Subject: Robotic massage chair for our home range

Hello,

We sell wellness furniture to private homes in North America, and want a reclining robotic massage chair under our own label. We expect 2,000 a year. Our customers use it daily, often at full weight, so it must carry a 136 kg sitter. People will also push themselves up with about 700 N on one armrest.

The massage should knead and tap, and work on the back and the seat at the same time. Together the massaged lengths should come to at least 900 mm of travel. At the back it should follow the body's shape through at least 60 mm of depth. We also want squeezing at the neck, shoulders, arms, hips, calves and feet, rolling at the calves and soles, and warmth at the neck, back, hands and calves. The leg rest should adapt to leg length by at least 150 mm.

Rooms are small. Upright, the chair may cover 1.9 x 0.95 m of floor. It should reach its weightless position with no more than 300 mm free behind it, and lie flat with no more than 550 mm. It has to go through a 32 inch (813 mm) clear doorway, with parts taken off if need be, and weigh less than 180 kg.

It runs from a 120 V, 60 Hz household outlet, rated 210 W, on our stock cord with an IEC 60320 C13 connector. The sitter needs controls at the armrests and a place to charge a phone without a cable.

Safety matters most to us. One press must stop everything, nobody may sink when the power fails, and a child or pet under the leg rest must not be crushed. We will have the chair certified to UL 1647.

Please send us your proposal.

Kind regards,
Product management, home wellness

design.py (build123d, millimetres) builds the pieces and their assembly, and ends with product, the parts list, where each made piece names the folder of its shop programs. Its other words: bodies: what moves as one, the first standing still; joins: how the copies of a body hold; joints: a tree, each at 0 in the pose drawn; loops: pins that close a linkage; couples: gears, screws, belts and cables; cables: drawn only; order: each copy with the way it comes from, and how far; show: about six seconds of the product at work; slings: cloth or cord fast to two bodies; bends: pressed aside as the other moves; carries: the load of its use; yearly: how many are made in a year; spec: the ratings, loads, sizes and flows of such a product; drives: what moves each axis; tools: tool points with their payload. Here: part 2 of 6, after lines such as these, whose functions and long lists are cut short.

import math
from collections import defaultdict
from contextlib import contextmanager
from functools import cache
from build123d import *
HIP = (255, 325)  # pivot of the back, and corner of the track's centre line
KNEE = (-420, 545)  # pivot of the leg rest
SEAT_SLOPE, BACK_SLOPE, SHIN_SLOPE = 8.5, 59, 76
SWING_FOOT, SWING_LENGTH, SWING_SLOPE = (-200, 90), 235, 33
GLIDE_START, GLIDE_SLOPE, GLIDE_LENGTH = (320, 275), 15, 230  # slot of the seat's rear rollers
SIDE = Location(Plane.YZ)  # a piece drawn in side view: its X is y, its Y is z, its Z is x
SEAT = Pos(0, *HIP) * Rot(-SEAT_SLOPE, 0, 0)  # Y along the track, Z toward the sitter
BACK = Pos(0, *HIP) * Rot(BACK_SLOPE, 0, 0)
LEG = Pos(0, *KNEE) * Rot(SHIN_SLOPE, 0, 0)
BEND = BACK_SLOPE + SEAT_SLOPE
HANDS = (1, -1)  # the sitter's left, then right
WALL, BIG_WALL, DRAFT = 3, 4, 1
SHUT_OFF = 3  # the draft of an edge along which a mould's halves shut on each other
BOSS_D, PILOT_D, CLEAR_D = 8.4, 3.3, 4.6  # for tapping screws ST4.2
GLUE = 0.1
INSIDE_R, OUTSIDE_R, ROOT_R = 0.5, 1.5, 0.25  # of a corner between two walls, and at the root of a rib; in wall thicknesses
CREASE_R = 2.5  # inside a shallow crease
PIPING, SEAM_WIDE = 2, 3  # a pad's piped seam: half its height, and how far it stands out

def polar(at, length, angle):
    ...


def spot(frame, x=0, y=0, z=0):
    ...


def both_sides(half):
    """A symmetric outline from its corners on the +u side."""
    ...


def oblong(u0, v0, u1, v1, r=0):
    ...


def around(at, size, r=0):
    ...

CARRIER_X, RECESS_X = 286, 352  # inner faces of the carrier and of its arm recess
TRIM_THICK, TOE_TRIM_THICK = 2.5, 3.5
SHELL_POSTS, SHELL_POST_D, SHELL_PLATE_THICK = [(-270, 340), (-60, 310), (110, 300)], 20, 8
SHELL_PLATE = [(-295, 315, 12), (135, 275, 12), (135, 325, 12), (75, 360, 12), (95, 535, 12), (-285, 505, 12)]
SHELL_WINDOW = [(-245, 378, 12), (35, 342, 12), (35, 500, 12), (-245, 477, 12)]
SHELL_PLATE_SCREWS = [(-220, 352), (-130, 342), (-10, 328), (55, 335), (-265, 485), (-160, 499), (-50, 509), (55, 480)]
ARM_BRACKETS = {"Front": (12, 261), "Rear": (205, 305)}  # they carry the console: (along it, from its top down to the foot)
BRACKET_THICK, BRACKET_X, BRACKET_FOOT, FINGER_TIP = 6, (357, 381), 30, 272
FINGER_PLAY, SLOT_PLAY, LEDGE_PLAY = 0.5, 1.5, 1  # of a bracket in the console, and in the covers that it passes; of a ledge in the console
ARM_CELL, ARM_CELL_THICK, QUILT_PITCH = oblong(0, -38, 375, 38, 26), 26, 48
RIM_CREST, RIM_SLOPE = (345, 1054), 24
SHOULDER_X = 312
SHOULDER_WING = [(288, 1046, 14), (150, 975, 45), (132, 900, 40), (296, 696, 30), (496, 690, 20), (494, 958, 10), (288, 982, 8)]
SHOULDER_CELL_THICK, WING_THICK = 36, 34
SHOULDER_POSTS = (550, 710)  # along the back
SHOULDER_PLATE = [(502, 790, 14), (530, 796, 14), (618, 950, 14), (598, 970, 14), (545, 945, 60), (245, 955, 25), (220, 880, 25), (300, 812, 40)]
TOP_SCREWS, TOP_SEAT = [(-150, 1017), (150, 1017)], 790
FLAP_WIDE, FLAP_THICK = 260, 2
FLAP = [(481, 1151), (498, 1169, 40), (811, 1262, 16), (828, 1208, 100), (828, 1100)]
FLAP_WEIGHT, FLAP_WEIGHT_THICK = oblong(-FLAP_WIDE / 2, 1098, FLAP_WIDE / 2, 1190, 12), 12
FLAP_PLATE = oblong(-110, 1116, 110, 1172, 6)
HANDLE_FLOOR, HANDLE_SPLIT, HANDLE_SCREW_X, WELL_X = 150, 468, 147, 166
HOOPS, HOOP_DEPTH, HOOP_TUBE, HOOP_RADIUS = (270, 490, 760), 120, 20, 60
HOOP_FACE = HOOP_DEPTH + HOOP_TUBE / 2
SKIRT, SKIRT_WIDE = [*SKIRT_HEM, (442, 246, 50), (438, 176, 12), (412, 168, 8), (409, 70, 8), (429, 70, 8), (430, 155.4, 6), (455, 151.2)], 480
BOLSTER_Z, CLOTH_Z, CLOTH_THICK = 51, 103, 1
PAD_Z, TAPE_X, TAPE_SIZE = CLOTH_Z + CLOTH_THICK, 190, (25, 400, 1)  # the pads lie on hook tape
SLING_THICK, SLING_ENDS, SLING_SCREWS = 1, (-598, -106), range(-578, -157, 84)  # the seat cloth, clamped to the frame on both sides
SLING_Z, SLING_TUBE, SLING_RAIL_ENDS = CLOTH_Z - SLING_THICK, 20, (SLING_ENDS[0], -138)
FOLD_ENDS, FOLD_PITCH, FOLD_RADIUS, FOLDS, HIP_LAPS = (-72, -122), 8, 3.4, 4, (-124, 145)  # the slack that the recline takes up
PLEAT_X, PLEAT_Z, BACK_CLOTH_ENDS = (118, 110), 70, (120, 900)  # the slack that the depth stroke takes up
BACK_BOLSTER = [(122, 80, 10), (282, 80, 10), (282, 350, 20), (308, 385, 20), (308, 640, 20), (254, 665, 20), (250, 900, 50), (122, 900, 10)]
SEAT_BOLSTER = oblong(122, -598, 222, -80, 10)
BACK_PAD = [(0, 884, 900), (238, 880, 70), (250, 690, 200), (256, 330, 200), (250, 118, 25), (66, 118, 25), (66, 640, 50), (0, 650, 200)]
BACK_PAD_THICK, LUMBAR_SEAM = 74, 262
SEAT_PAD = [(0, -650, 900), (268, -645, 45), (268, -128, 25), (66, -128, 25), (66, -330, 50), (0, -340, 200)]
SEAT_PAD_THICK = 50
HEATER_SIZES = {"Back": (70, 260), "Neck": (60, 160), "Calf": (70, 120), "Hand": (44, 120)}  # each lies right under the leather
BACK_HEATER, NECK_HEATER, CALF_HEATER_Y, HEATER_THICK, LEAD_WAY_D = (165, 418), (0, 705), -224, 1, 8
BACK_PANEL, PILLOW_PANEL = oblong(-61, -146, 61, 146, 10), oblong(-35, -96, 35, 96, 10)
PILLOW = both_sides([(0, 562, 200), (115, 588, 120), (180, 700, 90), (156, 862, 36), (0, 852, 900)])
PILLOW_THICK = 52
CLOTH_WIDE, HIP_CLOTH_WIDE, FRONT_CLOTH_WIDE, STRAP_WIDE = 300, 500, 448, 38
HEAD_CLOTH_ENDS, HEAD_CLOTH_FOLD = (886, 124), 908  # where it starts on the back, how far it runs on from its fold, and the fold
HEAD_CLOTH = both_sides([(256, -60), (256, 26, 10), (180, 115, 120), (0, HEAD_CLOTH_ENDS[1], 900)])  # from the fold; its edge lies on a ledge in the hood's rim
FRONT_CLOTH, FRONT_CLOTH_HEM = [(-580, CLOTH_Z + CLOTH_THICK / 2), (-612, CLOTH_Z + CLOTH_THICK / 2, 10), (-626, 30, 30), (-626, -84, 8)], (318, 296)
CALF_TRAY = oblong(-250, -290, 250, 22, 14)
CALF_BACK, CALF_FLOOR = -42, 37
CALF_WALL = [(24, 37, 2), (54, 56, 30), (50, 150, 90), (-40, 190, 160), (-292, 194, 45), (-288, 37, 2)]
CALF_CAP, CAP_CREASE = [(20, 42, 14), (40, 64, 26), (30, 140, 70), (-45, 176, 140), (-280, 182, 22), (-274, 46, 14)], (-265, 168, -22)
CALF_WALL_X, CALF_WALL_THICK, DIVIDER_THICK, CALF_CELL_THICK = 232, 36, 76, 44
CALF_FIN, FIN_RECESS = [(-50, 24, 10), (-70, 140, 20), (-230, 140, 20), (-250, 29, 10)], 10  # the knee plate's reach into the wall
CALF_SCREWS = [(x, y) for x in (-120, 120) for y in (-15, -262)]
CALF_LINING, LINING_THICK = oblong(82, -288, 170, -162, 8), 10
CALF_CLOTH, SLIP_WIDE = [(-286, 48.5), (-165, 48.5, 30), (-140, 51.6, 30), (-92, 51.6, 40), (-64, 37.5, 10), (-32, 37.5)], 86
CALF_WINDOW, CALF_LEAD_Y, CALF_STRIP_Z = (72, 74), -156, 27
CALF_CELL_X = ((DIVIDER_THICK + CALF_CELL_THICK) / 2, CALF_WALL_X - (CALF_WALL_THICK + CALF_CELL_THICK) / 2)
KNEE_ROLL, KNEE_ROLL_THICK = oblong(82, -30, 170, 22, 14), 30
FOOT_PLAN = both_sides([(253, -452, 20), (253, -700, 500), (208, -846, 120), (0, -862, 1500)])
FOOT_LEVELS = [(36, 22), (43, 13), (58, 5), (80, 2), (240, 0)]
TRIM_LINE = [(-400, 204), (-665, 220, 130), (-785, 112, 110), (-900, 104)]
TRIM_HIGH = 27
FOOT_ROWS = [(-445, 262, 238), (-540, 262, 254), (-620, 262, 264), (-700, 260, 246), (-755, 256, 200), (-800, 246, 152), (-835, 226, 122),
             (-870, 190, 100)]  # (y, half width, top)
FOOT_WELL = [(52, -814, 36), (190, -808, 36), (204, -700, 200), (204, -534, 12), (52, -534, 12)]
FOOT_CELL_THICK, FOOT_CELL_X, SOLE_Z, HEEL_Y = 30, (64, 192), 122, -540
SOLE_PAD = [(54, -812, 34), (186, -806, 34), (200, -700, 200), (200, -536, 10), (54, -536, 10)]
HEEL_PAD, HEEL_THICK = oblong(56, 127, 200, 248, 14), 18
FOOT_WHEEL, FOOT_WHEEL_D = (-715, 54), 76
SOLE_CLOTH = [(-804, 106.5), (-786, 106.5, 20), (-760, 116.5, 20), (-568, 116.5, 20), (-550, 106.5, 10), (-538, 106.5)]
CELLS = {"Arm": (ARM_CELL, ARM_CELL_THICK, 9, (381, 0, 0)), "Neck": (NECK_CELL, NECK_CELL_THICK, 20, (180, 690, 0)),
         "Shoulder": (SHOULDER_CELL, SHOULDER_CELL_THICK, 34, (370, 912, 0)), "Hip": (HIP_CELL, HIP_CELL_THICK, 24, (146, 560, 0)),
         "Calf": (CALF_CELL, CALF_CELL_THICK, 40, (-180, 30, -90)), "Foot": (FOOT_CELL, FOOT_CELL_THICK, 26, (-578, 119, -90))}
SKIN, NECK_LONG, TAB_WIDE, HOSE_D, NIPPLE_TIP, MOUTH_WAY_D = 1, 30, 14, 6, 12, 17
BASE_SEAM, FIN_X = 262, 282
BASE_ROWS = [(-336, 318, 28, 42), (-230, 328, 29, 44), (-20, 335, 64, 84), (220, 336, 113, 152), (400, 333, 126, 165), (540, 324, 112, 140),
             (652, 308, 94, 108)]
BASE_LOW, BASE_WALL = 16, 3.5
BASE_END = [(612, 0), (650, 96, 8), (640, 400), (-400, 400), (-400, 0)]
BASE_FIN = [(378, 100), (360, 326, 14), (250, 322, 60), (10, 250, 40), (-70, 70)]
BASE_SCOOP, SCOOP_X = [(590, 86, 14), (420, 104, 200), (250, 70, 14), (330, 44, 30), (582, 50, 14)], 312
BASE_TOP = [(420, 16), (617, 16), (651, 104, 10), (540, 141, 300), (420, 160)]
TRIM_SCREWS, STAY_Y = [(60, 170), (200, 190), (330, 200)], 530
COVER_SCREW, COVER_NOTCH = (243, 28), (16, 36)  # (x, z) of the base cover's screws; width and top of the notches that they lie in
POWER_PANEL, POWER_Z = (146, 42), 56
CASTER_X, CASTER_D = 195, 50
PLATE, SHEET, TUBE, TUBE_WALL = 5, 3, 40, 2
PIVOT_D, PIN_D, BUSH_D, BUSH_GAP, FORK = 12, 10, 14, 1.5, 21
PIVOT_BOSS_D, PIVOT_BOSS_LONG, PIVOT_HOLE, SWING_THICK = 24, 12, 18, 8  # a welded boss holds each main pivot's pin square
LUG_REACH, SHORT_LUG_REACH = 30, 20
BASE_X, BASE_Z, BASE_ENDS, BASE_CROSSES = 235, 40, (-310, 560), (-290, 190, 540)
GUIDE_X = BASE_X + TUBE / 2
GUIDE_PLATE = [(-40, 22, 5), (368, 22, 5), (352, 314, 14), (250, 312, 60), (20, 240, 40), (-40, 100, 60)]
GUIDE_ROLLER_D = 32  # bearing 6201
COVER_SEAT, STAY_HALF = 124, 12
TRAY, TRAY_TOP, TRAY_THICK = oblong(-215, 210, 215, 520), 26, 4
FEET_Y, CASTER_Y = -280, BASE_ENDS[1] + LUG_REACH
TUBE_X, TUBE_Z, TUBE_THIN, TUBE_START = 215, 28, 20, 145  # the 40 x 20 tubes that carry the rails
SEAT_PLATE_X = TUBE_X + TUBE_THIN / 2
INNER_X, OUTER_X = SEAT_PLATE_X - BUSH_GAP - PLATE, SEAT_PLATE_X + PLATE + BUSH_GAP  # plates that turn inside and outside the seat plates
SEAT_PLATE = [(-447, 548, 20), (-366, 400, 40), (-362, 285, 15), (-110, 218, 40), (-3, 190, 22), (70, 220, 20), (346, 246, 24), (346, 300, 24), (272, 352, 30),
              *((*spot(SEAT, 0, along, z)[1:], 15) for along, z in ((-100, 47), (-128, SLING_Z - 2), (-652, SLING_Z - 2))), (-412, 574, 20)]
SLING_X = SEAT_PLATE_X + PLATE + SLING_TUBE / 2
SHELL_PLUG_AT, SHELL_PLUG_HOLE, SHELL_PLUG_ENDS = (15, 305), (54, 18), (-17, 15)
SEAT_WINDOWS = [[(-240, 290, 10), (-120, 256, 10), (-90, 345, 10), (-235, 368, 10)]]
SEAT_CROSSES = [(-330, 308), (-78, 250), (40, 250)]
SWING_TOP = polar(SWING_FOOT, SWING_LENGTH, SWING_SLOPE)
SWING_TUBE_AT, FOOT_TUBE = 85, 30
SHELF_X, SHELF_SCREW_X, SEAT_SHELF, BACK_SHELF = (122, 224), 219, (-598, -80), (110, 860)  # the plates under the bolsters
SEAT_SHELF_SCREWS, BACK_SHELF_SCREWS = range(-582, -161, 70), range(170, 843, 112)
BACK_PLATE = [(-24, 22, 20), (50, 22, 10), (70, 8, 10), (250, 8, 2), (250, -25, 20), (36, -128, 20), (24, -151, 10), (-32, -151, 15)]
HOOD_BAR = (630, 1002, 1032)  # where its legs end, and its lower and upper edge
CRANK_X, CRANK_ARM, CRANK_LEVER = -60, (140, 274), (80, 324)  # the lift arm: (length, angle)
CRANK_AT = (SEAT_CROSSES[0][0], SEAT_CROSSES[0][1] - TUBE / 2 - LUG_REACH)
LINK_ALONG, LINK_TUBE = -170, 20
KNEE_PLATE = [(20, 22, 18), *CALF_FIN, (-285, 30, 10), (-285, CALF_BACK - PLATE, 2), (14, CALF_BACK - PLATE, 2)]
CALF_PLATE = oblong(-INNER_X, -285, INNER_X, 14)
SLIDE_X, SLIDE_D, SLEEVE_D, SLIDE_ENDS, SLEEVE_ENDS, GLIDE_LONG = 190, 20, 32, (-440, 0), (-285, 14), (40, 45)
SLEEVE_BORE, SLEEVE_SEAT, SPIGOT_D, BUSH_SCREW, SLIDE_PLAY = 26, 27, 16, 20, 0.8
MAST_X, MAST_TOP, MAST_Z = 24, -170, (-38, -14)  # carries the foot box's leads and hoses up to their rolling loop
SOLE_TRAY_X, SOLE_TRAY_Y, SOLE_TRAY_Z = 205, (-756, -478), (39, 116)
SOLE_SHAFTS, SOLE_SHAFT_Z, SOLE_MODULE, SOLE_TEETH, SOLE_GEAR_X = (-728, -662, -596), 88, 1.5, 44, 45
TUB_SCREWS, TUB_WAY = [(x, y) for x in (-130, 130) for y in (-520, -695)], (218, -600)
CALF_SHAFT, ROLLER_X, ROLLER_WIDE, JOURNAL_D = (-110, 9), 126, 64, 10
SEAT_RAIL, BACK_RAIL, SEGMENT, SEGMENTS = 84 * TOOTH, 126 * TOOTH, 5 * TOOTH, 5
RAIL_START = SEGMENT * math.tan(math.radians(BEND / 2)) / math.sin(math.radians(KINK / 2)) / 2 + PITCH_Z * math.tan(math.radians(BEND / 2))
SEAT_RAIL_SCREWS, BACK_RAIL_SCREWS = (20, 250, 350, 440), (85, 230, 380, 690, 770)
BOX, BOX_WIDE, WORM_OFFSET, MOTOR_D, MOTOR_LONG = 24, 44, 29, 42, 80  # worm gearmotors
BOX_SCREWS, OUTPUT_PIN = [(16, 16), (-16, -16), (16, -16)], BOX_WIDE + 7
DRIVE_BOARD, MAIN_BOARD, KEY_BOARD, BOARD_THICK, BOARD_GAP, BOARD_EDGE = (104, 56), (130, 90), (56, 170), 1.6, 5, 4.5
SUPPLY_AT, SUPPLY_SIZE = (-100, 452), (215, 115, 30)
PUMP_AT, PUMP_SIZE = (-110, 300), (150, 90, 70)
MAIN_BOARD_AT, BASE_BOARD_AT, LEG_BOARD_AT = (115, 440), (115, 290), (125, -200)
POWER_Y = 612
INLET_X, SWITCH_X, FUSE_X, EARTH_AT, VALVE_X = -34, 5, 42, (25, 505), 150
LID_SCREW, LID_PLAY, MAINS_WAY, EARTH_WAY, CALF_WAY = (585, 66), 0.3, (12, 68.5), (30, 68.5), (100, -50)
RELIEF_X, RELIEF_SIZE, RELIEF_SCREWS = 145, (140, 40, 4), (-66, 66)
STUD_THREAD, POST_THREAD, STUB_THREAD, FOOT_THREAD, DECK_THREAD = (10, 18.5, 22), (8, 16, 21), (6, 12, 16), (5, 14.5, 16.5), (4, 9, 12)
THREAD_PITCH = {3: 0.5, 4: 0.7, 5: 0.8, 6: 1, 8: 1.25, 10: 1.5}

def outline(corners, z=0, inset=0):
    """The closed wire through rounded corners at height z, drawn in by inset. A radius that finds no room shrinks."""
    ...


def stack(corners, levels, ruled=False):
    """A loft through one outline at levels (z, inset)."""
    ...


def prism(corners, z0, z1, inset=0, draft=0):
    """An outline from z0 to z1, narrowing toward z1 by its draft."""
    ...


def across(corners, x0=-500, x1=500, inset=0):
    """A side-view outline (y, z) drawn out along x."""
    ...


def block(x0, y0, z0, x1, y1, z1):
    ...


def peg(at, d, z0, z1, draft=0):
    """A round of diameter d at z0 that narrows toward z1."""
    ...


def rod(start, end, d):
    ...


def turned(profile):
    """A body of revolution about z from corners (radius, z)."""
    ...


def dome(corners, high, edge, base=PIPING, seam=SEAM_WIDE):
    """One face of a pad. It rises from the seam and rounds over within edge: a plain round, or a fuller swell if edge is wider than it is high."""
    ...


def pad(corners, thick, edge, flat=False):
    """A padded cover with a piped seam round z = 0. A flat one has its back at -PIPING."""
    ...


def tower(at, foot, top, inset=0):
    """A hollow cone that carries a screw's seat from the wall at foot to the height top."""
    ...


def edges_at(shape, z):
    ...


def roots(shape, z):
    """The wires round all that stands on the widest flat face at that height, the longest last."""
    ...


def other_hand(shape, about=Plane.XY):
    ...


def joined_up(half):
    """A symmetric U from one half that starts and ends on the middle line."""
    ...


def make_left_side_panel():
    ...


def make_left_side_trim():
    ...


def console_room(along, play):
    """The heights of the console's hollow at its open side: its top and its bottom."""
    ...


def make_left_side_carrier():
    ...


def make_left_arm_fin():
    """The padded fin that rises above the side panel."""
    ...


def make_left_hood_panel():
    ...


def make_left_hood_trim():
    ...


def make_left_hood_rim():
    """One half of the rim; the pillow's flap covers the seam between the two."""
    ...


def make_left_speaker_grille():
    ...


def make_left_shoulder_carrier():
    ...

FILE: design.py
def strip_bends(line):
    """A strip along rounded corners: its flat length, and each bend as (middle, angle, centre-line radius)."""
    points, bends, run, used = [Vector(*c[:2]) for c in line], [], 0, 0
    for k in range(1, len(line) - 1):
        a, b = points[k] - points[k - 1], points[k + 1] - points[k]
        turn, r = math.atan2(a.cross(b).Z, a.dot(b)), line[k][2]
        run += a.length - used - (used := r * abs(math.tan(turn / 2)))
        bends.append((run + r * abs(turn) / 2, math.degrees(turn), r))
        run += r * abs(turn)
    return run + (points[-1] - points[-2]).length - used, bends


def beside(line, side):
    """The line that runs that far to the left of another."""
    points = [Vector(*c[:2]) for c in line]
    ways = [(b - a).normalized() for a, b in zip(points, points[1:])]
    ways, row = [ways[0], *ways, ways[-1]], []
    for k, p in enumerate(points):
        moved = p + Vector(0, 0, 1).cross(ways[k] + ways[k + 1]) * (side / (1 + ways[k].dot(ways[k + 1])))
        row.append((moved.X, moved.Y, line[k][2] - side * math.copysign(1, ways[k].cross(ways[k + 1]).Z) if len(line[k]) > 2 else 0))
    return row


def strip(line, wide, thick):
    """Cloth of that width, laid along a line."""
    with BuildPart() as part:
        add(prism(beside(line, thick / 2) + beside(line, -thick / 2)[::-1], -wide / 2, wide / 2))
    return part.part


def hip_line():
    """From the seat cloth, in loose folds, up onto the roller cloth. 285 lie free between the two, of which full recline takes 200."""
    low, bend = CLOTH_Z + CLOTH_THICK / 2, math.radians(BEND)
    top, on_back = low + FOLDS * FOLD_PITCH, low + CLOTH_THICK
    folds = [(FOLD_ENDS[k % 2], low + FOLD_PITCH * (k + up), FOLD_RADIUS) for k in range(FOLDS) for up in (0, 1)]
    on_seat = [(HIP_LAPS[0], low), *folds, ((top * math.cos(bend) - on_back) / math.sin(bend), top, 12)]
    return [*((*spot(SEAT, 0, along, z)[1:], *r) for along, z, *r in on_seat), spot(BACK, 0, HIP_LAPS[1], on_back)[1:]]


HIP_LINE = hip_line()
STRAP_LINE = [spot(SEAT, 0, -400, CLOTH_Z + CLOTH_THICK / 2)[1:], *beside(HIP_LINE, CLOTH_THICK)[1:-1], spot(BACK, 0, 700, PAD_Z + CLOTH_THICK / 2)[1:]]
PLEAT = [(x, z, FOLD_RADIUS) for x, zs in zip(PLEAT_X, ((CLOTH_Z + CLOTH_THICK / 2, PLEAT_Z), (PLEAT_Z, CLOTH_Z + CLOTH_THICK / 2))) for z in zs]
CLOTH_LINE = both_sides([(CLOTH_WIDE / 2, CLOTH_Z + CLOTH_THICK / 2), *PLEAT])  # across the back: 365 between the bolsters, of which full depth takes 335
CLOTH_LONG = BACK_CLOTH_ENDS[1] - BACK_CLOTH_ENDS[0]
SLING = oblong(-SLING_X - SLING_TUBE / 2, SLING_ENDS[0], SLING_X + SLING_TUBE / 2, SLING_ENDS[1])
SLING_HOLES = [(hand * SLING_X, along, CLEAR_D) for hand in HANDS for along in SLING_SCREWS]


@cache
def make_roller_cloth():
    return strip(CLOTH_LINE, CLOTH_LONG, CLOTH_THICK)


@cache
def make_hip_cloth():
    return strip(HIP_LINE, HIP_CLOTH_WIDE, CLOTH_THICK)


HEAD_FOLD, HEAD_SLOPE = (HEAD_CLOTH_FOLD, PAD_Z + CLOTH_THICK / 2), RIM_SLOPE - BACK_SLOPE
HEAD_LINE = [(HEAD_CLOTH_ENDS[0], HEAD_FOLD[1]), (*HEAD_FOLD, 10), polar(HEAD_FOLD, HEAD_CLOTH_ENDS[1], HEAD_SLOPE)]


@cache
def make_head_cloth():
    """Stretch fabric from the roller cloth's end to the hood's rim, glued with contact cement; the upper balls run on under it."""
    with BuildPart() as part:
        add(strip(HEAD_LINE, 2 * HEAD_CLOTH[0][0], CLOTH_THICK))
        add(prism(HEAD_CLOTH, -30, 30).moved(Pos(*HEAD_FOLD) * Rot(0, 0, HEAD_SLOPE) * SIDE.inverse()), mode=Mode.INTERSECT)
    return part.part


def front_line():
    """From the seat cloth, round the lower robot's first place, onto the front cross tube."""
    face, (top, low) = SEAT_CROSSES[0][0] - TUBE / 2 - CLOTH_THICK / 2, FRONT_CLOTH_HEM
    return [*((*spot(SEAT, 0, along, z)[1:], *r) for along, z, *r in FRONT_CLOTH), (face, top, 6), (face, low)]


@cache
def make_front_cloth():
    """Keeps fingers from the lower robot while the leg rest is up."""
    return strip(front_line(), FRONT_CLOTH_WIDE, CLOTH_THICK)


@cache
def make_seat_cloth():
    """Coated polyester that carries the sitter from one seat plate to the other, at 6 N a mm of its 60."""
    return plate(SLING, SLING_THICK, SLING_HOLES)


@cache
def make_centre_strap():
    return strip(STRAP_LINE, STRAP_WIDE, CLOTH_THICK)


@cache
def make_calf_cloth():
    return strip(CALF_CLOTH, SLIP_WIDE, CLOTH_THICK)


@cache
def make_sole_cloth():
    """Fast to the deck at both ends, so that the rollers slip under it."""
    return strip(SOLE_CLOTH, SLIP_WIDE, CLOTH_THICK)


@cache
def make_back_panel():
    return plate(BACK_PANEL, CLOTH_THICK)


@cache
def make_pillow_panel():
    return plate(PILLOW_PANEL, CLOTH_THICK)


@cache
def make_pillow_flap():
    return strip(FLAP, FLAP_WIDE, FLAP_THICK)


@cache
def make_rear_skirt():
    return strip(SKIRT, SKIRT_WIDE, FLAP_THICK)




def cell_mouth(kind):
    """Where the nipple leaves the seam; x points out."""
    u, v, angle = CELLS[kind][3]
    return Pos(u, v) * Rot(0, 0, angle)


def skin_inset(kind):
    """How far a skin's inner face lies within its outer one, seen in plan; less where the swell slopes."""
    _, thick, edge, _ = CELLS[kind]
    return SKIN if edge < thick / 2 else 0.6 * SKIN


def cell_swell(kind, inset=0):
    """The swell of one skin, or the room that far inside it. The arm's is quilted."""
    corners, thick, edge, _ = CELLS[kind]
    drawn_in = inset and skin_inset(kind)
    swell = dome(corners, thick / 2 - SKIN, edge - drawn_in, SKIN - inset, SEAM_WIDE + drawn_in)
    for lean in (-45, 45) if kind == "Arm" else ():
        swell = swell.cut(*(rod(*((*polar((along, 0), end, lean), thick / 2 + 0.8) for end in (-60, 60)), 5 + 2 * inset)
                            for along in range(QUILT_PITCH, 360, QUILT_PITCH)))
    return swell


def cell_neck(kind, d, beyond=0):
    return rod((-NECK_LONG, 0, 0), (beyond, 0, 0), d).intersect(block(-50, -10, 0, 50, 10, 10)).solid().moved(cell_mouth(kind))


@cache
def cell_skin(kind):
    with BuildPart() as part:
        add([prism(CELLS[kind][0], 0, SKIN), block(-NECK_LONG, -TAB_WIDE / 2, 0, 0, TAB_WIDE / 2, SKIN).moved(cell_mouth(kind))])
        add([cell_swell(kind), cell_neck(kind, HOSE_D + 2 * SKIN)])
        add([cell_swell(kind, SKIN), cell_neck(kind, HOSE_D)], mode=Mode.SUBTRACT)
    return part.part


def make_arm_cell():
    return cell_skin("Arm")


def make_neck_cell():
    return cell_skin("Neck")


@cache
def make_neck_cell_twin():
    return other_hand(cell_skin("Neck"))


def make_shoulder_cell():
    return cell_skin("Shoulder")


@cache
def make_shoulder_cell_twin():
    return other_hand(cell_skin("Shoulder"))


def make_hip_cell():
    return cell_skin("Hip")


@cache
def make_hip_cell_twin():
    return other_hand(cell_skin("Hip"))


def make_calf_cell():
    return cell_skin("Calf")


@cache
def make_calf_cell_twin():
    return other_hand(cell_skin("Calf"))


def make_foot_cell():
    return cell_skin("Foot")


@cache
def make_foot_cell_twin():
    return other_hand(cell_skin("Foot"))




def padded(corners, thick, edge, flat=False):
    with BuildPart() as part:
        add(pad(corners, thick, edge, flat))
    return part.part


def lead_way(zone, at):
    """Where a heater's lead comes through its pad."""
    return at[0], at[1] - HEATER_SIZES[zone][1] / 2 - LEAD_WAY_D / 2 - 2


def heater_room(zone, at, face):
    """A bed in a pad's face, and the way for the lead."""
    bed = prism(around(at, HEATER_SIZES[zone], 2), face, face - HEATER_THICK, -1, 20)
    return [bed, *(peg(lead_way(zone, at), LEAD_WAY_D - 2, 0, side * face, -DRAFT) for side in HANDS)]


@cache
def make_back_pad():
    face = BACK_PAD_THICK / 2
    with BuildPart() as part:
        add(pad(joined_up(BACK_PAD), BACK_PAD_THICK, 20))
        add(rod((-300, LUMBAR_SEAM, face + 1), (300, LUMBAR_SEAM, face + 1), 8), mode=Mode.SUBTRACT)
        for hand in HANDS:
            add(heater_room("Back", (hand * BACK_HEATER[0], BACK_HEATER[1]), face), mode=Mode.SUBTRACT)
    return part.part


@cache
def make_seat_pad():
    """Two grooves in its underside take the sling bars and their screws."""
    under = -SEAT_PAD_THICK / 2
    with BuildPart() as part:
        add(pad(joined_up(SEAT_PAD), SEAT_PAD_THICK, 20))
        for hand in HANDS:
            add(prism(around((hand * SLING_X, SLING_RAIL_AT), (SLING_TUBE, SLING_RAIL_LONG), 4), under, under + 6.5, -1.5, 5), mode=Mode.SUBTRACT)
    return part.part


def bolster(corners, screws, top):
    """Serves either side: both faces have a groove for the heads of the shelf's screws."""
    face = (top - BOLSTER_Z) / 2
    groove = oblong(SHELF_SCREW_X - 8, screws[0] - 7, SHELF_SCREW_X + 8, screws[-1] + 8, 4)
    with BuildPart() as part:
        add(pad(corners, 2 * face, 6))
        add([prism(groove, side * face, side * (face - 4.5), draft=5) for side in HANDS], mode=Mode.SUBTRACT)
    return part.part


@cache
def make_back_bolster():
    return bolster(BACK_BOLSTER, BACK_SHELF_SCREWS, CLOTH_Z)


@cache
def make_seat_bolster():
    return bolster(SEAT_BOLSTER, SEAT_SHELF_SCREWS, SLING_Z)


@cache
def make_pillow():
    with BuildPart() as part:
        add(pad(PILLOW, PILLOW_THICK, 30))
        add(heater_room("Neck", NECK_HEATER, PILLOW_THICK / 2), mode=Mode.SUBTRACT)
    return part.part


@cache
def make_flap_weight():
    with BuildPart() as part:
        add(pad(FLAP_WEIGHT, FLAP_WEIGHT_THICK, 10, flat=True))
        add(prism(FLAP_PLATE, -PIPING, SHEET - PIPING, -1, 5), mode=Mode.SUBTRACT)
    return part.part


@cache
def make_flap_plate():
    return plate(FLAP_PLATE, SHEET)


@cache
def make_shoulder_wing():
    return padded(SHOULDER_WING, WING_THICK, 1.5)


@cache
def make_calf_lining():
    return padded(CALF_LINING, LINING_THICK, 2.5)


FOOT_MOUTHS = [(x, CELLS["Foot"][3][0]) for x in FOOT_CELL_X]


@cache
def make_sole_pad():
    with BuildPart() as part:
        add(pad(SOLE_PAD, LINING_THICK, 2.5))
        add([prism(around((x + out * 10, y), (30, MOUTH_WAY_D), 4), 0, side * LINING_THICK / 2, draft=-5)
             for (x, y), out in zip(FOOT_MOUTHS, (-1, 1)) for side in HANDS], mode=Mode.SUBTRACT)
    return part.part


@cache
def make_heel_pad():
    return padded(HEEL_PAD, HEEL_THICK, 8)


@cache
def make_knee_roll():
    return padded(KNEE_ROLL, KNEE_ROLL_THICK, 8)


def bolstered(corners, thick):
    """A boxed pad: a band, and two faces that are sewn in behind its piped edges."""
    with BuildPart() as part:
        for side in HANDS:
            seam = side * (thick / 2 - PIPING)
            add(stack(corners, [(0, 0), (seam - side * 1.5, 0.7), (seam, 2)], ruled=True))
            add(prism(corners, seam, side * thick / 2, 2 + SEAM_WIDE, 30))
    return part.part


@cache
def make_left_calf_wall():
    face = -CALF_WALL_THICK / 2
    with BuildPart() as part:
        add(bolstered(CALF_WALL, CALF_WALL_THICK))
        add(prism([corner[:2] for corner in CALF_FIN], face - 1, face + FIN_RECESS, -2, 2), mode=Mode.SUBTRACT)
    return part.part


@cache
def make_right_calf_wall():
    return other_hand(make_left_calf_wall())


@cache
def make_calf_divider():
    return bolstered(CALF_WALL, DIVIDER_THICK)


# ---- Leg rest covers


def cap_body(inset=0):
    body = stack(CALF_CAP, [(-inset, inset), (5 - inset / 2, inset + 2), (11 - inset, inset + 8), (14 - inset, inset + 18)], ruled=True)
    step = across([(4 + inset / 2, 3), (inset / 2 - 4, -3), (-200, -10), (-200, 20), (4 + inset / 2, 20)])
    return body.cut(step.moved(Pos(*CAP_CREASE[:2], 14 - inset) * Rot(0, 0, CAP_CREASE[2])))


@cache
def make_left_calf_cap():
    with BuildPart() as part:
        add(cap_body())
        add(cap_body(2.5), mode=Mode.SUBTRACT)
    return part.part


def tray_body(inset=0):
    body = stack(CALF_TRAY, [(CALF_BACK - inset, inset), (CALF_FLOOR - inset, inset + 1.5)], ruled=True)
    return body.fillet(OUTSIDE_R * WALL - inset, edges_at(body, CALF_FLOOR - inset))


def tray_notches():
    notches = [(hand * 217, hand * 238, -30, 40, 24) for hand in HANDS] + [(-234, 234, -300, -280, -6)]  # for the knee pivots and the slides
    return [prism(oblong(min(a, b), y0, max(a, b), y1), top, CALF_BACK - 1, draft=-SHUT_OFF) for a, b, y0, y1, top in notches]

@cache
def make_calf_tray():
    with BuildPart() as part:
        add(tray_body())
        add(tray_body(WALL), mode=Mode.SUBTRACT)
        add([tower(at, CALF_FLOOR - 2, CALF_BACK + 20) for at in CALF_SCREWS])
        add([peg(at, BOSS_D, CALF_BACK, CALF_BACK + 21, -0.5) for at in CALF_SCREWS])
        fillet(roots(part.part, CALF_FLOOR - WALL).edges(), ROOT_R * WALL)
        add([tower(at, CALF_FLOOR, CALF_BACK + 20, WALL) for at in CALF_SCREWS], mode=Mode.SUBTRACT)
        add([peg(at, PILOT_D, CALF_BACK, CALF_BACK + 20, 0.5) for at in CALF_SCREWS], mode=Mode.SUBTRACT)
        add(tray_notches(), mode=Mode.SUBTRACT)
        add([prism(around((hand * ROLLER_X, CALF_SHAFT[0]), CALF_WINDOW, 5), 0, 50) for hand in HANDS], mode=Mode.SUBTRACT)
        add([peg((hand * x, CELLS["Calf"][3][0]), MOUTH_WAY_D, 0, 50) for hand in HANDS for x in CALF_CELL_X], mode=Mode.SUBTRACT)
        add([peg((hand * ROLLER_X, CALF_LEAD_Y), 6, 0, 50) for hand in HANDS], mode=Mode.SUBTRACT)
        add([block(hand * (INNER_X - 1), CALF_FIN[0][0] + 2, 0, hand * (INNER_X + PLATE + 1), CALF_FIN[-1][0] - 2, 50) for hand in HANDS], mode=Mode.SUBTRACT)
    return part.part


@cache
def foot_body(inset=0):
    return stack(FOOT_PLAN, [(z + (inset if k < 2 else 0), drawn_in + inset) for k, (z, drawn_in) in enumerate(FOOT_LEVELS)], ruled=True)


def under_trim(drop=0):
    """All that lies under the toe trim's upper edge, or that much lower."""
    return across([*TRIM_LINE, (-900, -50), (-400, -50)], inset=drop)


@cache
def make_foot_tub():
    hollow = foot_body(WALL)
    with BuildPart() as part:
        add(foot_body())
        add(hollow.fillet(CREASE_R, edges_at(hollow, FOOT_LEVELS[0][0] + WALL)), mode=Mode.SUBTRACT)
        add(under_trim(), mode=Mode.INTERSECT)
        add([*(peg(at, CLEAR_D, 20, 60) for at in TUB_SCREWS), peg(TUB_WAY, 7, 20, 60)], mode=Mode.SUBTRACT)
        add([prism(oblong(hand * (SOLE_TRAY_X + 11) - 9, FOOT_WHEEL[0] - 40, hand * (SOLE_TRAY_X + 11) + 9, FOOT_WHEEL[0] + 38, 3), 20, 56) for hand in HANDS],
            mode=Mode.SUBTRACT)
    return part.part


def behind_trim():
    """All that lies behind the toe trim's leaning ends."""
    return prism(oblong(-300, -480, 300, -300), 210, 0, draft=-SHUT_OFF)


@cache
def make_toe_trim():
    with BuildPart() as part:
        add(foot_body(-GLUE - TOE_TRIM_THICK))
        add(under_trim(), mode=Mode.INTERSECT)
        add(under_trim(TRIM_HIGH), mode=Mode.SUBTRACT)
        add(foot_body(-GLUE), mode=Mode.SUBTRACT)
        add(behind_trim(), mode=Mode.SUBTRACT)
    return part.part


def foot_wells():
    return [prism([(hand * x, y, r) for x, y, r in FOOT_WELL], 300, 90, -3.5, DRAFT) for hand in HANDS]


def foot_top_rooms():
    spans = [(x - 22, x + 22) for x in (-SLIDE_X, SLIDE_X)] + [(-22, MAST_X + 22)]
    ways = [prism(oblong(left, -505, right, -440, 8), 90, 300, draft=-DRAFT) for left, right in spans]  # for the slides and the loom
    return [*ways, prism(oblong(-30, -724, 34, -600, 10), 90, 206, draft=DRAFT)]  # for the sole motor


@cache
def make_foot_top():
    sections = [outline([(half, 20), (half - 8, top - 6, 46), (0, top + 2, 3000), (8 - half, top - 6, 46), (-half, 20)]).moved(Pos(0, y, 0) * Rot(90, 0, 0))
                for y, half, top in FOOT_ROWS]
    with BuildPart() as part:
        add(Solid.make_loft(sections))
        add(prism(FOOT_PLAN, 90, 300, 0.5, DRAFT), mode=Mode.INTERSECT)
        add(under_trim(), mode=Mode.SUBTRACT)
        add(foot_wells(), mode=Mode.SUBTRACT)
        add(foot_top_rooms(), mode=Mode.SUBTRACT)
    return part.part


# ---- Base covers


@cache
def base_trim_body(inset=0):
    """A side trim with the fin that hides the glide slot, in side view."""
    sections = []
    for y, x, shoulder, top in BASE_ROWS:
        row = [(240, BASE_LOW), (x - 8, BASE_LOW + 1, 3), (x, shoulder - 5, 2), (x - 5, shoulder + 3, 2), (FIN_X + 6, top - 4, 40), (240, top + 2)]
        sections.append(outline(row, 0, inset).moved(Pos(0, y + (inset if y < -300 else 0), 0) * Rot(90, 0, 0)))
    body = Solid.make_loft(sections).moved(SIDE.inverse()).intersect(prism(BASE_END, 230, 350, inset, DRAFT)).solid()
    scoop = stack(BASE_SCOOP, [(350, -inset - 14), (SCOOP_X - inset, 8 - inset)], ruled=True)
    return body.cut(scoop).fuse(prism(BASE_FIN, 245 + inset, FIN_X - inset, inset, 2))


@cache
def make_left_base_trim():
    with BuildPart() as part:
        add(base_trim_body())
        add(base_trim_body(BASE_WALL), mode=Mode.SUBTRACT)
        add(block(-500, -50, 200, 700, 400, BASE_SEAM), mode=Mode.SUBTRACT)
        add([peg(at, BOSS_D, GUIDE_X + PLATE, FIN_X - 1, -0.5) for at in TRIM_SCREWS])
        add([peg(at, PILOT_D, GUIDE_X + PLATE, FIN_X - BASE_WALL, 0.5) for at in TRIM_SCREWS], mode=Mode.SUBTRACT)
    return part.part


def base_cover_body(inset=0):
    (front, _), (rear, low), top, crown, (_, high) = BASE_TOP
    return across([(front - 40, low - 30), (rear - 10, low - 30), top, crown, (front - 40, high + 8)], inset=inset)


CAP_FACE, CAP_SCREW = BASE_ENDS[1] + SHEET, (COVER_SCREW[0] - BASE_X, COVER_SCREW[1] - BASE_Z)


def cover_tunnels(inset=0):
    """From the notches in the rear wall forward to the base rails' caps."""
    (x, _), (wide, top) = COVER_SCREW, COVER_NOTCH
    sections = [oblong(hand * x - wide / 2 - WALL, -20, hand * x + wide / 2 + WALL, top + WALL, WALL + 1) for hand in HANDS]
    return [prism(section, -CAP_FACE - inset, -660, inset, -SHUT_OFF).moved(Rot(90, 0, 0)) for section in sections]


@cache
def make_base_cover():
    with BuildPart() as part:
        add(base_cover_body())
        add(base_cover_body(WALL), mode=Mode.SUBTRACT)
        ribs = [prism(oblong(hand * BASE_X - 1, COVER_SEAT, hand * BASE_X + 1, 160), -STAY_Y, -620, draft=-0.5).moved(Rot(90, 0, 0) * Pos(0, 0.13))
                for hand in HANDS]  # they lie on the stays
        add([solid.intersect(base_cover_body(1)).solid() for solid in (*ribs, *cover_tunnels())])
        add(cover_tunnels(WALL), mode=Mode.SUBTRACT)
        add([rod(*((hand * COVER_SCREW[0], CAP_FACE + dy, COVER_SCREW[1]) for dy in (0, WALL)), CLEAR_D) for hand in HANDS], mode=Mode.SUBTRACT)
        add(block(0.3 - BASE_SEAM, BASE_TOP[0][0], BASE_LOW, BASE_SEAM - 0.3, 700, 200), mode=Mode.INTERSECT)
        add([prism(oblong(hand * CASTER_X - 24, 560, hand * CASTER_X + 24, 680), 52, 0, draft=-DRAFT) for hand in HANDS], mode=Mode.SUBTRACT)
        add(prism(oblong(-POWER_PANEL[0] / 2 - 0.5, 560, POWER_PANEL[0] / 2 + 0.5, 680), POWER_Z + POWER_PANEL[1] / 2 + 0.5, 0, draft=-DRAFT),
            mode=Mode.SUBTRACT)
    return part.part


@cache
def make_right_side_panel():
    return other_hand(make_left_side_panel())


@cache
def make_right_side_trim():
    return other_hand(make_left_side_trim())


@cache
def make_right_side_carrier():
    return other_hand(make_left_side_carrier())


@cache
def make_right_arm_fin():
    return other_hand(make_left_arm_fin())


@cache
def make_right_hood_panel():
    return other_hand(make_left_hood_panel())


@cache
def make_right_hood_trim():
    return other_hand(make_left_hood_trim())


@cache
def make_right_hood_rim():
    return other_hand(make_left_hood_rim(), Plane.YZ)


@cache
def make_right_speaker_grille():
    return other_hand(make_left_speaker_grille())


@cache
def make_right_shoulder_carrier():
    return other_hand(make_left_shoulder_carrier())


@cache
def make_right_calf_cap():
    return other_hand(make_left_calf_cap())


@cache
def make_right_base_trim():
    return other_hand(make_left_base_trim())


# ---- Frames of tube and plate


def plate(corners, thick, holes=(), windows=()):
    """A flat piece with round holes (u, v, diameter) and windows."""
    with BuildPart() as part:
        add(prism(corners, 0, thick))
        for u, v, d in holes:
            with Locations((u, v, thick)):
                Hole(d / 2)
        for window in windows:
            add(prism(window, 0, thick), mode=Mode.SUBTRACT)
    return part.part


def box_tube(w, h, length, holes=(), wall=TUBE_WALL):
    """Box tube along z, centred, with drilled holes (start, end, diameter)."""
    with BuildPart() as part:
        with BuildSketch():
            RectangleRounded(w, h, wall + 1)
            RectangleRounded(w - 2 * wall, h - 2 * wall, 1, mode=Mode.SUBTRACT)
        extrude(amount=length / 2, both=True)
        for start, end, d in holes:
            add(rod(start, end, d), mode=Mode.SUBTRACT)
    return part.part


def round_tube(d, bore, length):
    with BuildPart() as part:
        with BuildSketch():
            Circle(d / 2)
            Circle(bore / 2, mode=Mode.SUBTRACT)
        extrude(amount=length)
    return part.part


def channel(half, length, walls, floor_holes=(), wall_holes=((), ()), windows=(), corner=6):
    """A U of sheet: its floor's inner face on z = 0, walls at x = +-half. Wall holes (y, z, diameter) are listed for the left, then the right."""
    y0, y1 = length
    section = [(half + SHEET, walls), (half + SHEET, -SHEET, 2 * SHEET), (-half - SHEET, -SHEET, 2 * SHEET), (-half - SHEET, walls), (-half, walls),
               (-half, 0, SHEET), (half, 0, SHEET), (half, walls)]
    with BuildPart() as part:
        add(prism(section, -y1, -y0).moved(Rot(90, 0, 0)))
        add(across([(y0, -10), (y1, -10), (y1, walls, corner), (y0, walls, corner)]), mode=Mode.INTERSECT)
        for hand, holes in zip(HANDS, wall_holes):
            for y, z, d in holes:
                add(rod((hand * (half - 1), y, z), (hand * (half + 5), y, z), d), mode=Mode.SUBTRACT)
        for x, y, d in floor_holes:
            add(peg((x, y), d, -SHEET, 0), mode=Mode.SUBTRACT)
        for window in windows:
            add(prism(window, -SHEET, 0), mode=Mode.SUBTRACT)
    return part.part


def lug(reach, wide, hole, eye=13):
    """An eye round the origin on a foot at -reach."""
    return plate([(-wide / 2, -reach), (wide / 2, -reach), (eye, eye, eye - 0.5), (-eye, eye, eye - 0.5)], PLATE, [(0, 0, hole)])


def corner_holes(at, size, d, edge=BOARD_EDGE):
    return [(at[0] + a * (size[0] / 2 - edge), at[1] + b * (size[1] / 2 - edge), d) for a in HANDS for b in HANDS]


def box_holes(at, turn=0, mirrored=1):
    """The screw holes for a gearmotor whose shaft is at that place."""
    return [(*polar(at, math.hypot(u, v), turn + math.degrees(math.atan2(mirrored * v, u))), 4.5) for u, v in BOX_SCREWS]


@cache
def make_lug():
    return lug(LUG_REACH, 34, PIN_D + 0.4)


@cache
def make_short_lug():
    return lug(SHORT_LUG_REACH, 28, PIN_D + 0.4)


@cache
def make_swing_lug():
    return lug(SWING_FOOT[1] - BASE_Z - TUBE / 2, 70, PIVOT_HOLE, 18)


PIVOT_BOSS = [(PIVOT_D / 2, -PLATE), (PIVOT_HOLE / 2 - 0.6, -PLATE), (PIVOT_HOLE / 2 - 0.1, 0.5 - PLATE), (PIVOT_HOLE / 2 - 0.1, 0), (PIVOT_BOSS_D / 2, 0),
              (PIVOT_BOSS_D / 2, PIVOT_BOSS_LONG), (PIVOT_D / 2, PIVOT_BOSS_LONG)]


@cache
def make_pivot_boss():
    return revolved(PIVOT_BOSS)


@cache
def make_rail_cap():
    """Closes a base rail's rear end, and takes a screw of the base cover."""
    return plate(around((0, 0), (TUBE, TUBE), TUBE_WALL + 1), SHEET, [(*CAP_SCREW, 4)])


FOOT_SCREW = FEET_Y - sum(BASE_ENDS) / 2
BASE_RAIL_HOLES = [((0, 22, FOOT_SCREW), (0, 16, FOOT_SCREW), PILOT_D)]
BASE_CROSS_HOLES, SWING_TUBE_HOLES = ([((0, face * 22, RELIEF_X + dx), (0, face * 16, RELIEF_X + dx), PILOT_D) for dx in RELIEF_SCREWS] for face in (1, -1))


@cache
def make_base_rail():
    return box_tube(TUBE, TUBE, BASE_ENDS[1] - BASE_ENDS[0], BASE_RAIL_HOLES)


@cache
def make_base_cross():
    return box_tube(TUBE, TUBE, 2 * BASE_X - TUBE, BASE_CROSS_HOLES)


@cache
def make_guide_plate():
    slot = [(*polar(polar(end, lead * (GUIDE_ROLLER_D / 2 + 2), GLIDE_SLOPE), side * (GUIDE_ROLLER_D / 2 + 0.2), GLIDE_SLOPE + 90), 15)
            for end, lead, side in ((GLIDE_START, 1, 1), (GLIDE_START, 1, -1), (GLIDE_END, -1, -1), (GLIDE_END, -1, 1))]
    return plate(GUIDE_PLATE, PLATE, [(*at, CLEAR_D) for at in TRIM_SCREWS], [slot, [(70, 80, 12), (320, 80, 12), (310, 165, 12), (90, 135, 12)]])


GLIDE_END = polar(GLIDE_START, -GLIDE_LENGTH, GLIDE_SLOPE)
SUPPLY_SCREWS = [(SUPPLY_AT[0] + hand * (SUPPLY_SIZE[0] / 2 - 5), SUPPLY_AT[1] + hand * 45) for hand in HANDS]
PUMP_SCREWS = [at[:2] for at in corner_holes(PUMP_AT, PUMP_SIZE, 0, 7)]


@cache
def make_base_tray():
    holes = corner_holes(MAIN_BOARD_AT, MAIN_BOARD, 3) + corner_holes(BASE_BOARD_AT, DRIVE_BOARD, 3) + [(*at, 4)
            for at in SUPPLY_SCREWS + PUMP_SCREWS + [EARTH_AT]]
    return plate(TRAY, TRAY_THICK, holes)


@cache
def make_cover_stay():
    """A small U on the base rail that carries the base cover."""
    return channel(STAY_HALF, (-15, 15), COVER_SEAT - SHEET - BASE_Z - TUBE / 2, corner=0)


@cache
def make_power_bracket():
    """Holds inlet, switch and fuse behind the base; the cut-outs are those of an IEC 60320 C14 inlet, a 19 x 13 rocker and a 12 mm holder."""
    half, high = POWER_PANEL[0] / 2 - SHEET, POWER_PANEL[1] / 2
    windows = [oblong(INLET_X - 14, -10, INLET_X + 14, 10, 2), oblong(SWITCH_X - 6.4, -9.6, SWITCH_X + 6.4, 9.6)]
    return channel(half, (-high, high), POWER_Y - SHEET - BASE_ENDS[1], [(FUSE_X, 0, 12)] + [(INLET_X + hand * 20, 0, 3) for hand in HANDS],
                   [[(LID_SCREW[1] - POWER_Z, POWER_Y - SHEET - LID_SCREW[0], 3)]] * 2, windows, 0)


@cache
def make_mains_guard():
    """Closes the power bracket from below."""
    return plate(oblong(-POWER_PANEL[0] / 2, BASE_ENDS[1], POWER_PANEL[0] / 2, POWER_Y), SHEET)


POWER_TOP = POWER_Z + POWER_PANEL[1] / 2
LID_Z = POWER_TOP + 2  # its bends clear the bracket's edges


@cache
def make_mains_baffle():
    """Closes the power bracket toward the front, above the base's cross tube."""
    return plate(oblong(-POWER_PANEL[0] / 2, BASE_Z + TUBE / 2, POWER_PANEL[0] / 2, POWER_TOP), SHEET, [(*MAINS_WAY, 10), (*EARTH_WAY, 10)])


@cache
def make_mains_lid():
    return channel(POWER_PANEL[0] / 2 + LID_PLAY, (BASE_ENDS[1] - SHEET, POWER_Y), 18.5, wall_holes=[[(LID_SCREW[0], LID_Z - LID_SCREW[1], 3.4)]] * 2, corner=0)


@cache
def make_swing_link():
    return plate([(-22, -21, 20), (SWING_TUBE_AT, -26, 200), (SWING_LENGTH + 22, -21, 20), (SWING_LENGTH + 22, 21, 20), (SWING_TUBE_AT, 26, 200),
                  (-22, 21, 20)], SWING_THICK, [(0, 0, BUSH_D), (SWING_LENGTH, 0, BUSH_D)])


@cache
def make_swing_tube():
    return box_tube(TUBE, TUBE, 2 * OUTER_X, SWING_TUBE_HOLES)


@cache
def make_seat_plate():
    holes = [(*at, PIVOT_HOLE) for at in (HIP, KNEE, SWING_TOP)] + [(*GLIDE_START, PIVOT_D + 0.2)] + [(*at, 9) for at in SHELL_POSTS]
    return plate(SEAT_PLATE, PLATE, holes, [*SEAT_WINDOWS, around(SHELL_PLUG_AT, SHELL_PLUG_HOLE, 1)])


SLING_RAIL_AT, SLING_RAIL_LONG = sum(SLING_RAIL_ENDS) / 2, SLING_RAIL_ENDS[1] - SLING_RAIL_ENDS[0]
SLING_RAIL_HOLES = [((12, 0, along - SLING_RAIL_AT), (6, 0, along - SLING_RAIL_AT), PILOT_D) for along in SLING_SCREWS]


@cache
def make_sling_rail():
    return box_tube(SLING_TUBE, SLING_TUBE, SLING_RAIL_LONG, SLING_RAIL_HOLES)


@cache
def make_sling_bar():
    return plate(around((0, SLING_RAIL_AT), (SLING_TUBE, SLING_RAIL_LONG), 4), SHEET, [(0, along, CLEAR_D) for along in SLING_SCREWS])


SEAT_TUBE_LONG, BACK_TUBE_LONG = RAIL_START + SEAT_RAIL - TUBE_START, RAIL_START + BACK_RAIL - TUBE_START
SEAT_TUBE_AT, BACK_TUBE_AT = -TUBE_START - SEAT_TUBE_LONG / 2, TUBE_START + BACK_TUBE_LONG / 2


def tube_holes(rail_screws, shelf_screws, middle):
    """Pilot holes for the rail in the inner wall, and for the shelf through both narrow walls, so that one tube serves either side."""
    out = TUBE_X - SHELF_SCREW_X
    rail = [((0, 12, along - middle), (0, 6, along - middle), PILOT_D) for along in rail_screws]
    return rail + [((22, out, along - middle), (-22, out, along - middle), PILOT_D) for along in shelf_screws]


SEAT_TUBE_HOLES = tube_holes([along - RAIL_START - SEAT_RAIL for along in SEAT_RAIL_SCREWS], SEAT_SHELF_SCREWS, SEAT_TUBE_AT)
BACK_TUBE_HOLES = tube_holes([along + RAIL_START for along in BACK_RAIL_SCREWS], BACK_SHELF_SCREWS, BACK_TUBE_AT)


def shelf(ends, screws):
    """Carries a bolster beside the robots' way."""
    return plate(oblong(SHELF_X[0], ends[0], SHELF_X[1], ends[1], 10), SHEET, [(SHELF_SCREW_X, along, CLEAR_D) for along in screws])


@cache
def make_seat_shelf():
    return shelf(SEAT_SHELF, SEAT_SHELF_SCREWS)


@cache
def make_back_shelf():
    return shelf(BACK_SHELF, BACK_SHELF_SCREWS)


@cache
def make_seat_tube():
    return box_tube(TUBE, TUBE_THIN, SEAT_TUBE_LONG, SEAT_TUBE_HOLES)


@cache
def make_back_tube():
    return box_tube(TUBE, TUBE_THIN, BACK_TUBE_LONG, BACK_TUBE_HOLES)


VALVE_SCREWS = (-48, 48)
SEAT_CROSS_HOLES = [((22, 0, VALVE_X + dx), (16, 0, VALVE_X + dx), PILOT_D) for dx in VALVE_SCREWS]


@cache
def make_seat_cross():
    return box_tube(TUBE, TUBE, 2 * SEAT_PLATE_X, SEAT_CROSS_HOLES)


STUD_SEAT = GUIDE_X - 2.5 - SEAT_PLATE_X
COLLAR_SEAT, COLLAR_FACE = STUD_SEAT - 9, GUIDE_X - 0.7 - SEAT_PLATE_X
ROLLER_STUD = [(0, 0.5), (6, 0.5), (6, PLATE), (13, PLATE), (13, COLLAR_SEAT), (11, COLLAR_SEAT), (11, STUD_SEAT - 2), (9, STUD_SEAT), (0, STUD_SEAT)]
THRUST_COLLAR = [(10.96, COLLAR_SEAT), (23, COLLAR_SEAT), (23, COLLAR_FACE - 1), (22, COLLAR_FACE), (17, COLLAR_FACE), (17, STUD_SEAT - 2), (10.96, STUD_SEAT - 2)]


def revolved(profile, *cuts):
    with BuildPart() as part:
        add(turned(profile))
        for cut in cuts:
            add(cut, mode=Mode.SUBTRACT)
    return part.part


@cache
def make_roller_stud():
    return revolved(ROLLER_STUD, tapped((0, 0, STUD_SEAT), (0, 0, -1), *STUD_THREAD))


@cache
def make_thrust_collar():
    """Slides on the guide plate on both sides of its slot, and holds the seat sideways."""
    return revolved(THRUST_COLLAR)


@cache
def make_shell_post():
    """Passes through the side carrier, so that the bolt clamps steel on steel."""
    return round_tube(SHELL_POST_D, SHELL_POST_D - 6, CARRIER_X + BIG_WALL - SEAT_PLATE_X - PLATE)


@cache
def make_shell_plate():
    return plate(SHELL_PLATE, SHELL_PLATE_THICK, [(*at, 8) for at in SHELL_POSTS] + [(*at, 5) for at in SHELL_PLATE_SCREWS], [SHELL_WINDOW])


def arm_bracket(along, foot, cable_way):
    """From the shell plate round the arm recess and through its wall, with a finger that fills the console's hollow. The leads pass the finger's tip."""
    (inner, outer), seat, wall = BRACKET_X, CARRIER_X + BIG_WALL + SHELL_PLATE_THICK, RECESS_X + BIG_WALL
    (top, bottom), taper = console_room(along, FINGER_PLAY), 1
    middle = (top + bottom) / 2
    notch = [(FINGER_TIP + x, middle + z, r) for x, z, r in ((0, -7, 1), (10, -5, 4), (10, 5, 4), (0, 7, 1))] if cable_way else []
    return plate([(FINGER_TIP, top - taper, 2), (RECESS_X, top, 2), (wall, -9, 2), (366, -9, 3), (outer, -44, 30), (outer, 4 - foot, 30),
                  (seat, -foot - BRACKET_FOOT), (seat, -foot), (inner, 24 - foot, 20), (inner, bottom, 2), (FINGER_TIP, bottom + taper, 2), *notch], BRACKET_THICK)


@cache
def make_front_arm_bracket():
    return arm_bracket(*ARM_BRACKETS["Front"], False)


@cache
def make_rear_arm_bracket():
    return arm_bracket(*ARM_BRACKETS["Rear"], True)


@cache
def make_back_plate():
    return plate(BACK_PLATE, PLATE, [(0, 0, BUSH_D)], [[(20, -35, 10), (140, -35, 6), (20, -95, 8)]])


@cache
def make_back_cross():
    return box_tube(TUBE, TUBE, 2 * INNER_X)


HOOP_HOLES = [((hand * x, -HOOP_FACE - 1, 0), (hand * x, -HOOP_FACE + 4, 0), PILOT_D) for hand in HANDS for x in (HANDLE_SCREW_X, WELL_X)]


@cache
def make_hoop():
    top = TUBE_Z - TUBE / 2
    with BuildPart() as part:
        with BuildLine() as path:
            FilletPolyline((TUBE_X, top), (TUBE_X, -HOOP_DEPTH), (-TUBE_X, -HOOP_DEPTH), (-TUBE_X, top), radius=HOOP_RADIUS)
        with BuildSketch(Plane((TUBE_X, top, 0), x_dir=(1, 0, 0), z_dir=(0, -1, 0))):
            RectangleRounded(HOOP_TUBE, HOOP_TUBE, 3)
            RectangleRounded(HOOP_TUBE - 4, HOOP_TUBE - 4, 1, mode=Mode.SUBTRACT)
        sweep(path=path.line)
        add([rod(*hole) for hole in HOOP_HOLES], mode=Mode.SUBTRACT)
    return part.part


@cache
def make_hood_bar():
    front, low, high = HOOD_BAR
    return channel(SEAT_PLATE_X, (low, high), TOP_SEAT - SHEET - front, [(x, z, CLEAR_D) for x, z in TOP_SCREWS])


@cache
def make_shoulder_plate():
    """Takes the push of the shoulder cells to the two posts."""
    return plate(SHOULDER_PLATE, PLATE, [(*spot(BACK, 0, along, TUBE_Z)[1:], 9) for along in SHOULDER_POSTS])


POST_LONG = SHOULDER_X - PLATE - SEAT_PLATE_X
SHOULDER_POST = [(0, 0), (11, 0), (11, POST_LONG - 0.5), (10.5, POST_LONG), (0, POST_LONG)]


def tapped(at, way, d, deep, drilled):
    """A tapped blind hole: the thread, the core hole beyond it and the drill's point."""
    core = (d - THREAD_PITCH[d]) / 2
    return turned([(0, 0), (d / 2, 0), (d / 2, deep), (core, deep), (core, drilled), (0, drilled + 0.36 * core)]).moved(Location(Plane(at, z_dir=way)))


@cache
def make_shoulder_post():
    return revolved(SHOULDER_POST, tapped((0, 0, POST_LONG), (0, 0, -1), *POST_THREAD))


CRANK_TIP, CRANK_PIN = polar(CRANK_AT, *CRANK_ARM), polar(CRANK_AT, *CRANK_LEVER)
LINK_TOP = spot(LEG, 0, LINK_ALONG, CALF_BACK + SHORT_LUG_REACH)[1:]
LINK_LONG = math.dist(CRANK_TIP, LINK_TOP)


@cache
def make_lift_arm():
    tip, pin = polar((0, 0), *CRANK_ARM), polar((0, 0), *CRANK_LEVER)
    shape = [(-20, 20, 18), (tip[0] - 16, tip[1] - 17, 14), (tip[0] + 12, tip[1] - 17, 14), (pin[0] + 20, pin[1] - 3, 14), (14, 20, 18)]
    return plate(shape, PLATE, [(0, 0, 16.2), (*tip, PIN_D + 0.2), (*pin, PIN_D + 0.2)])


HUB_LONG = FORK + 2 * PLATE + 8


@cache
def make_lift_hub():
    return round_tube(16, PIN_D + 0.2, HUB_LONG)


LINK_HOLES = [((0, 11, hand * LINK_LONG / 2), (0, -11, hand * LINK_LONG / 2), PIN_D + 0.2) for hand in HANDS]


@cache
def make_lift_link():
    return box_tube(LINK_TUBE, LINK_TUBE, LINK_LONG + 24, LINK_HOLES)


@cache
def make_knee_plate():
    return plate(KNEE_PLATE, PLATE, [(0, 0, BUSH_D), (*CALF_SHAFT, BUSH_D)], [[(-95, 35, 12), (-205, 35, 12), (-195, 112, 12), (-105, 112, 12)]])


CALF_VALVE = (-125, -195)


@cache
def make_calf_plate():
    holes = [(*at, CLEAR_D) for at in CALF_SCREWS] + corner_holes(LEG_BOARD_AT, DRIVE_BOARD[::-1], 3) + [(CALF_VALVE[0], CALF_VALVE[1] + dy, 4)
            for dy in VALVE_SCREWS] + [(*CALF_WAY, 26)]
    return plate(CALF_PLATE, PLATE, holes, [oblong(CRANK_X - FORK / 2, LINK_ALONG - 78, CRANK_X + FORK / 2, LINK_ALONG + 34, 3)])


def motor_bracket(low, turn):
    return plate([(-30, -low), (30, -low), (30, BOX, 6), (-30, BOX, 6)], PLATE, [(0, 0, 22), *box_holes((0, 0), turn)])


@cache
def make_calf_bracket():
    return motor_bracket(CALF_SHAFT[1] - CALF_BACK, 0)


@cache
def make_sole_bracket():
    return motor_bracket(SOLE_SHAFT_Z - SOLE_TRAY_Z[0] - SHEET, 90)


BUSH_SCREW_HOLE = ((0, SLEEVE_D / 2, BUSH_SCREW), (0, SLEEVE_D / 2 - 9, BUSH_SCREW), 3)
BUSH_DOG_HOLE = (*BUSH_SCREW_HOLE[:2], 3.2)  # the screw's tip stands in it as a peg


@cache
def make_slide_sleeve():
    with BuildPart() as part:
        add(round_tube(SLEEVE_D, SLEEVE_BORE, SLEEVE_ENDS[1] - SLEEVE_ENDS[0]))
        add([peg((0, 0), SLEEVE_SEAT, 0, GLIDE_LONG[0]), rod(*BUSH_SCREW_HOLE)], mode=Mode.SUBTRACT)
    return part.part


SLIDE_LONG = SLIDE_ENDS[1] - SLIDE_ENDS[0]

SLIDE_RAIL = [(0, -FOOT_TUBE), (SLIDE_D / 2 - 0.55, -FOOT_TUBE), (SLIDE_D / 2 - 0.05, 0.5 - FOOT_TUBE), (SLIDE_D / 2 - 0.05, -1), (SLIDE_D / 2, 0),
              (SLIDE_D / 2, SLIDE_LONG - GLIDE_LONG[1]), (SPIGOT_D / 2 - 0.05, SLIDE_LONG - GLIDE_LONG[1]),
              (SPIGOT_D / 2 - 0.05, SLIDE_LONG - 0.5), (SPIGOT_D / 2 - 0.55, SLIDE_LONG), (0, SLIDE_LONG)]


@cache
def make_slide_rail():
    """Bright bar, left bare and greased where it slides. Its foot goes through both walls of the foot cross, and its spigot carries the glide ring."""
    return revolved(SLIDE_RAIL, tapped((0, 0, SLIDE_LONG), (0, 0, -1), *POST_THREAD))


def sleeve_profile(outside, bore, long):
    return [(bore / 2, 0), (outside / 2 - 0.5, 0), (outside / 2, 0.5), (outside / 2, long - 0.5), (outside / 2 - 0.5, long), (bore / 2, long)]


SLIDE_BUSH = sleeve_profile(SLEEVE_SEAT + 0.08, SLIDE_D + SLIDE_PLAY, GLIDE_LONG[0])
GLIDE_RING = sleeve_profile(SLEEVE_BORE - SLIDE_PLAY, SPIGOT_D, GLIDE_LONG[1])
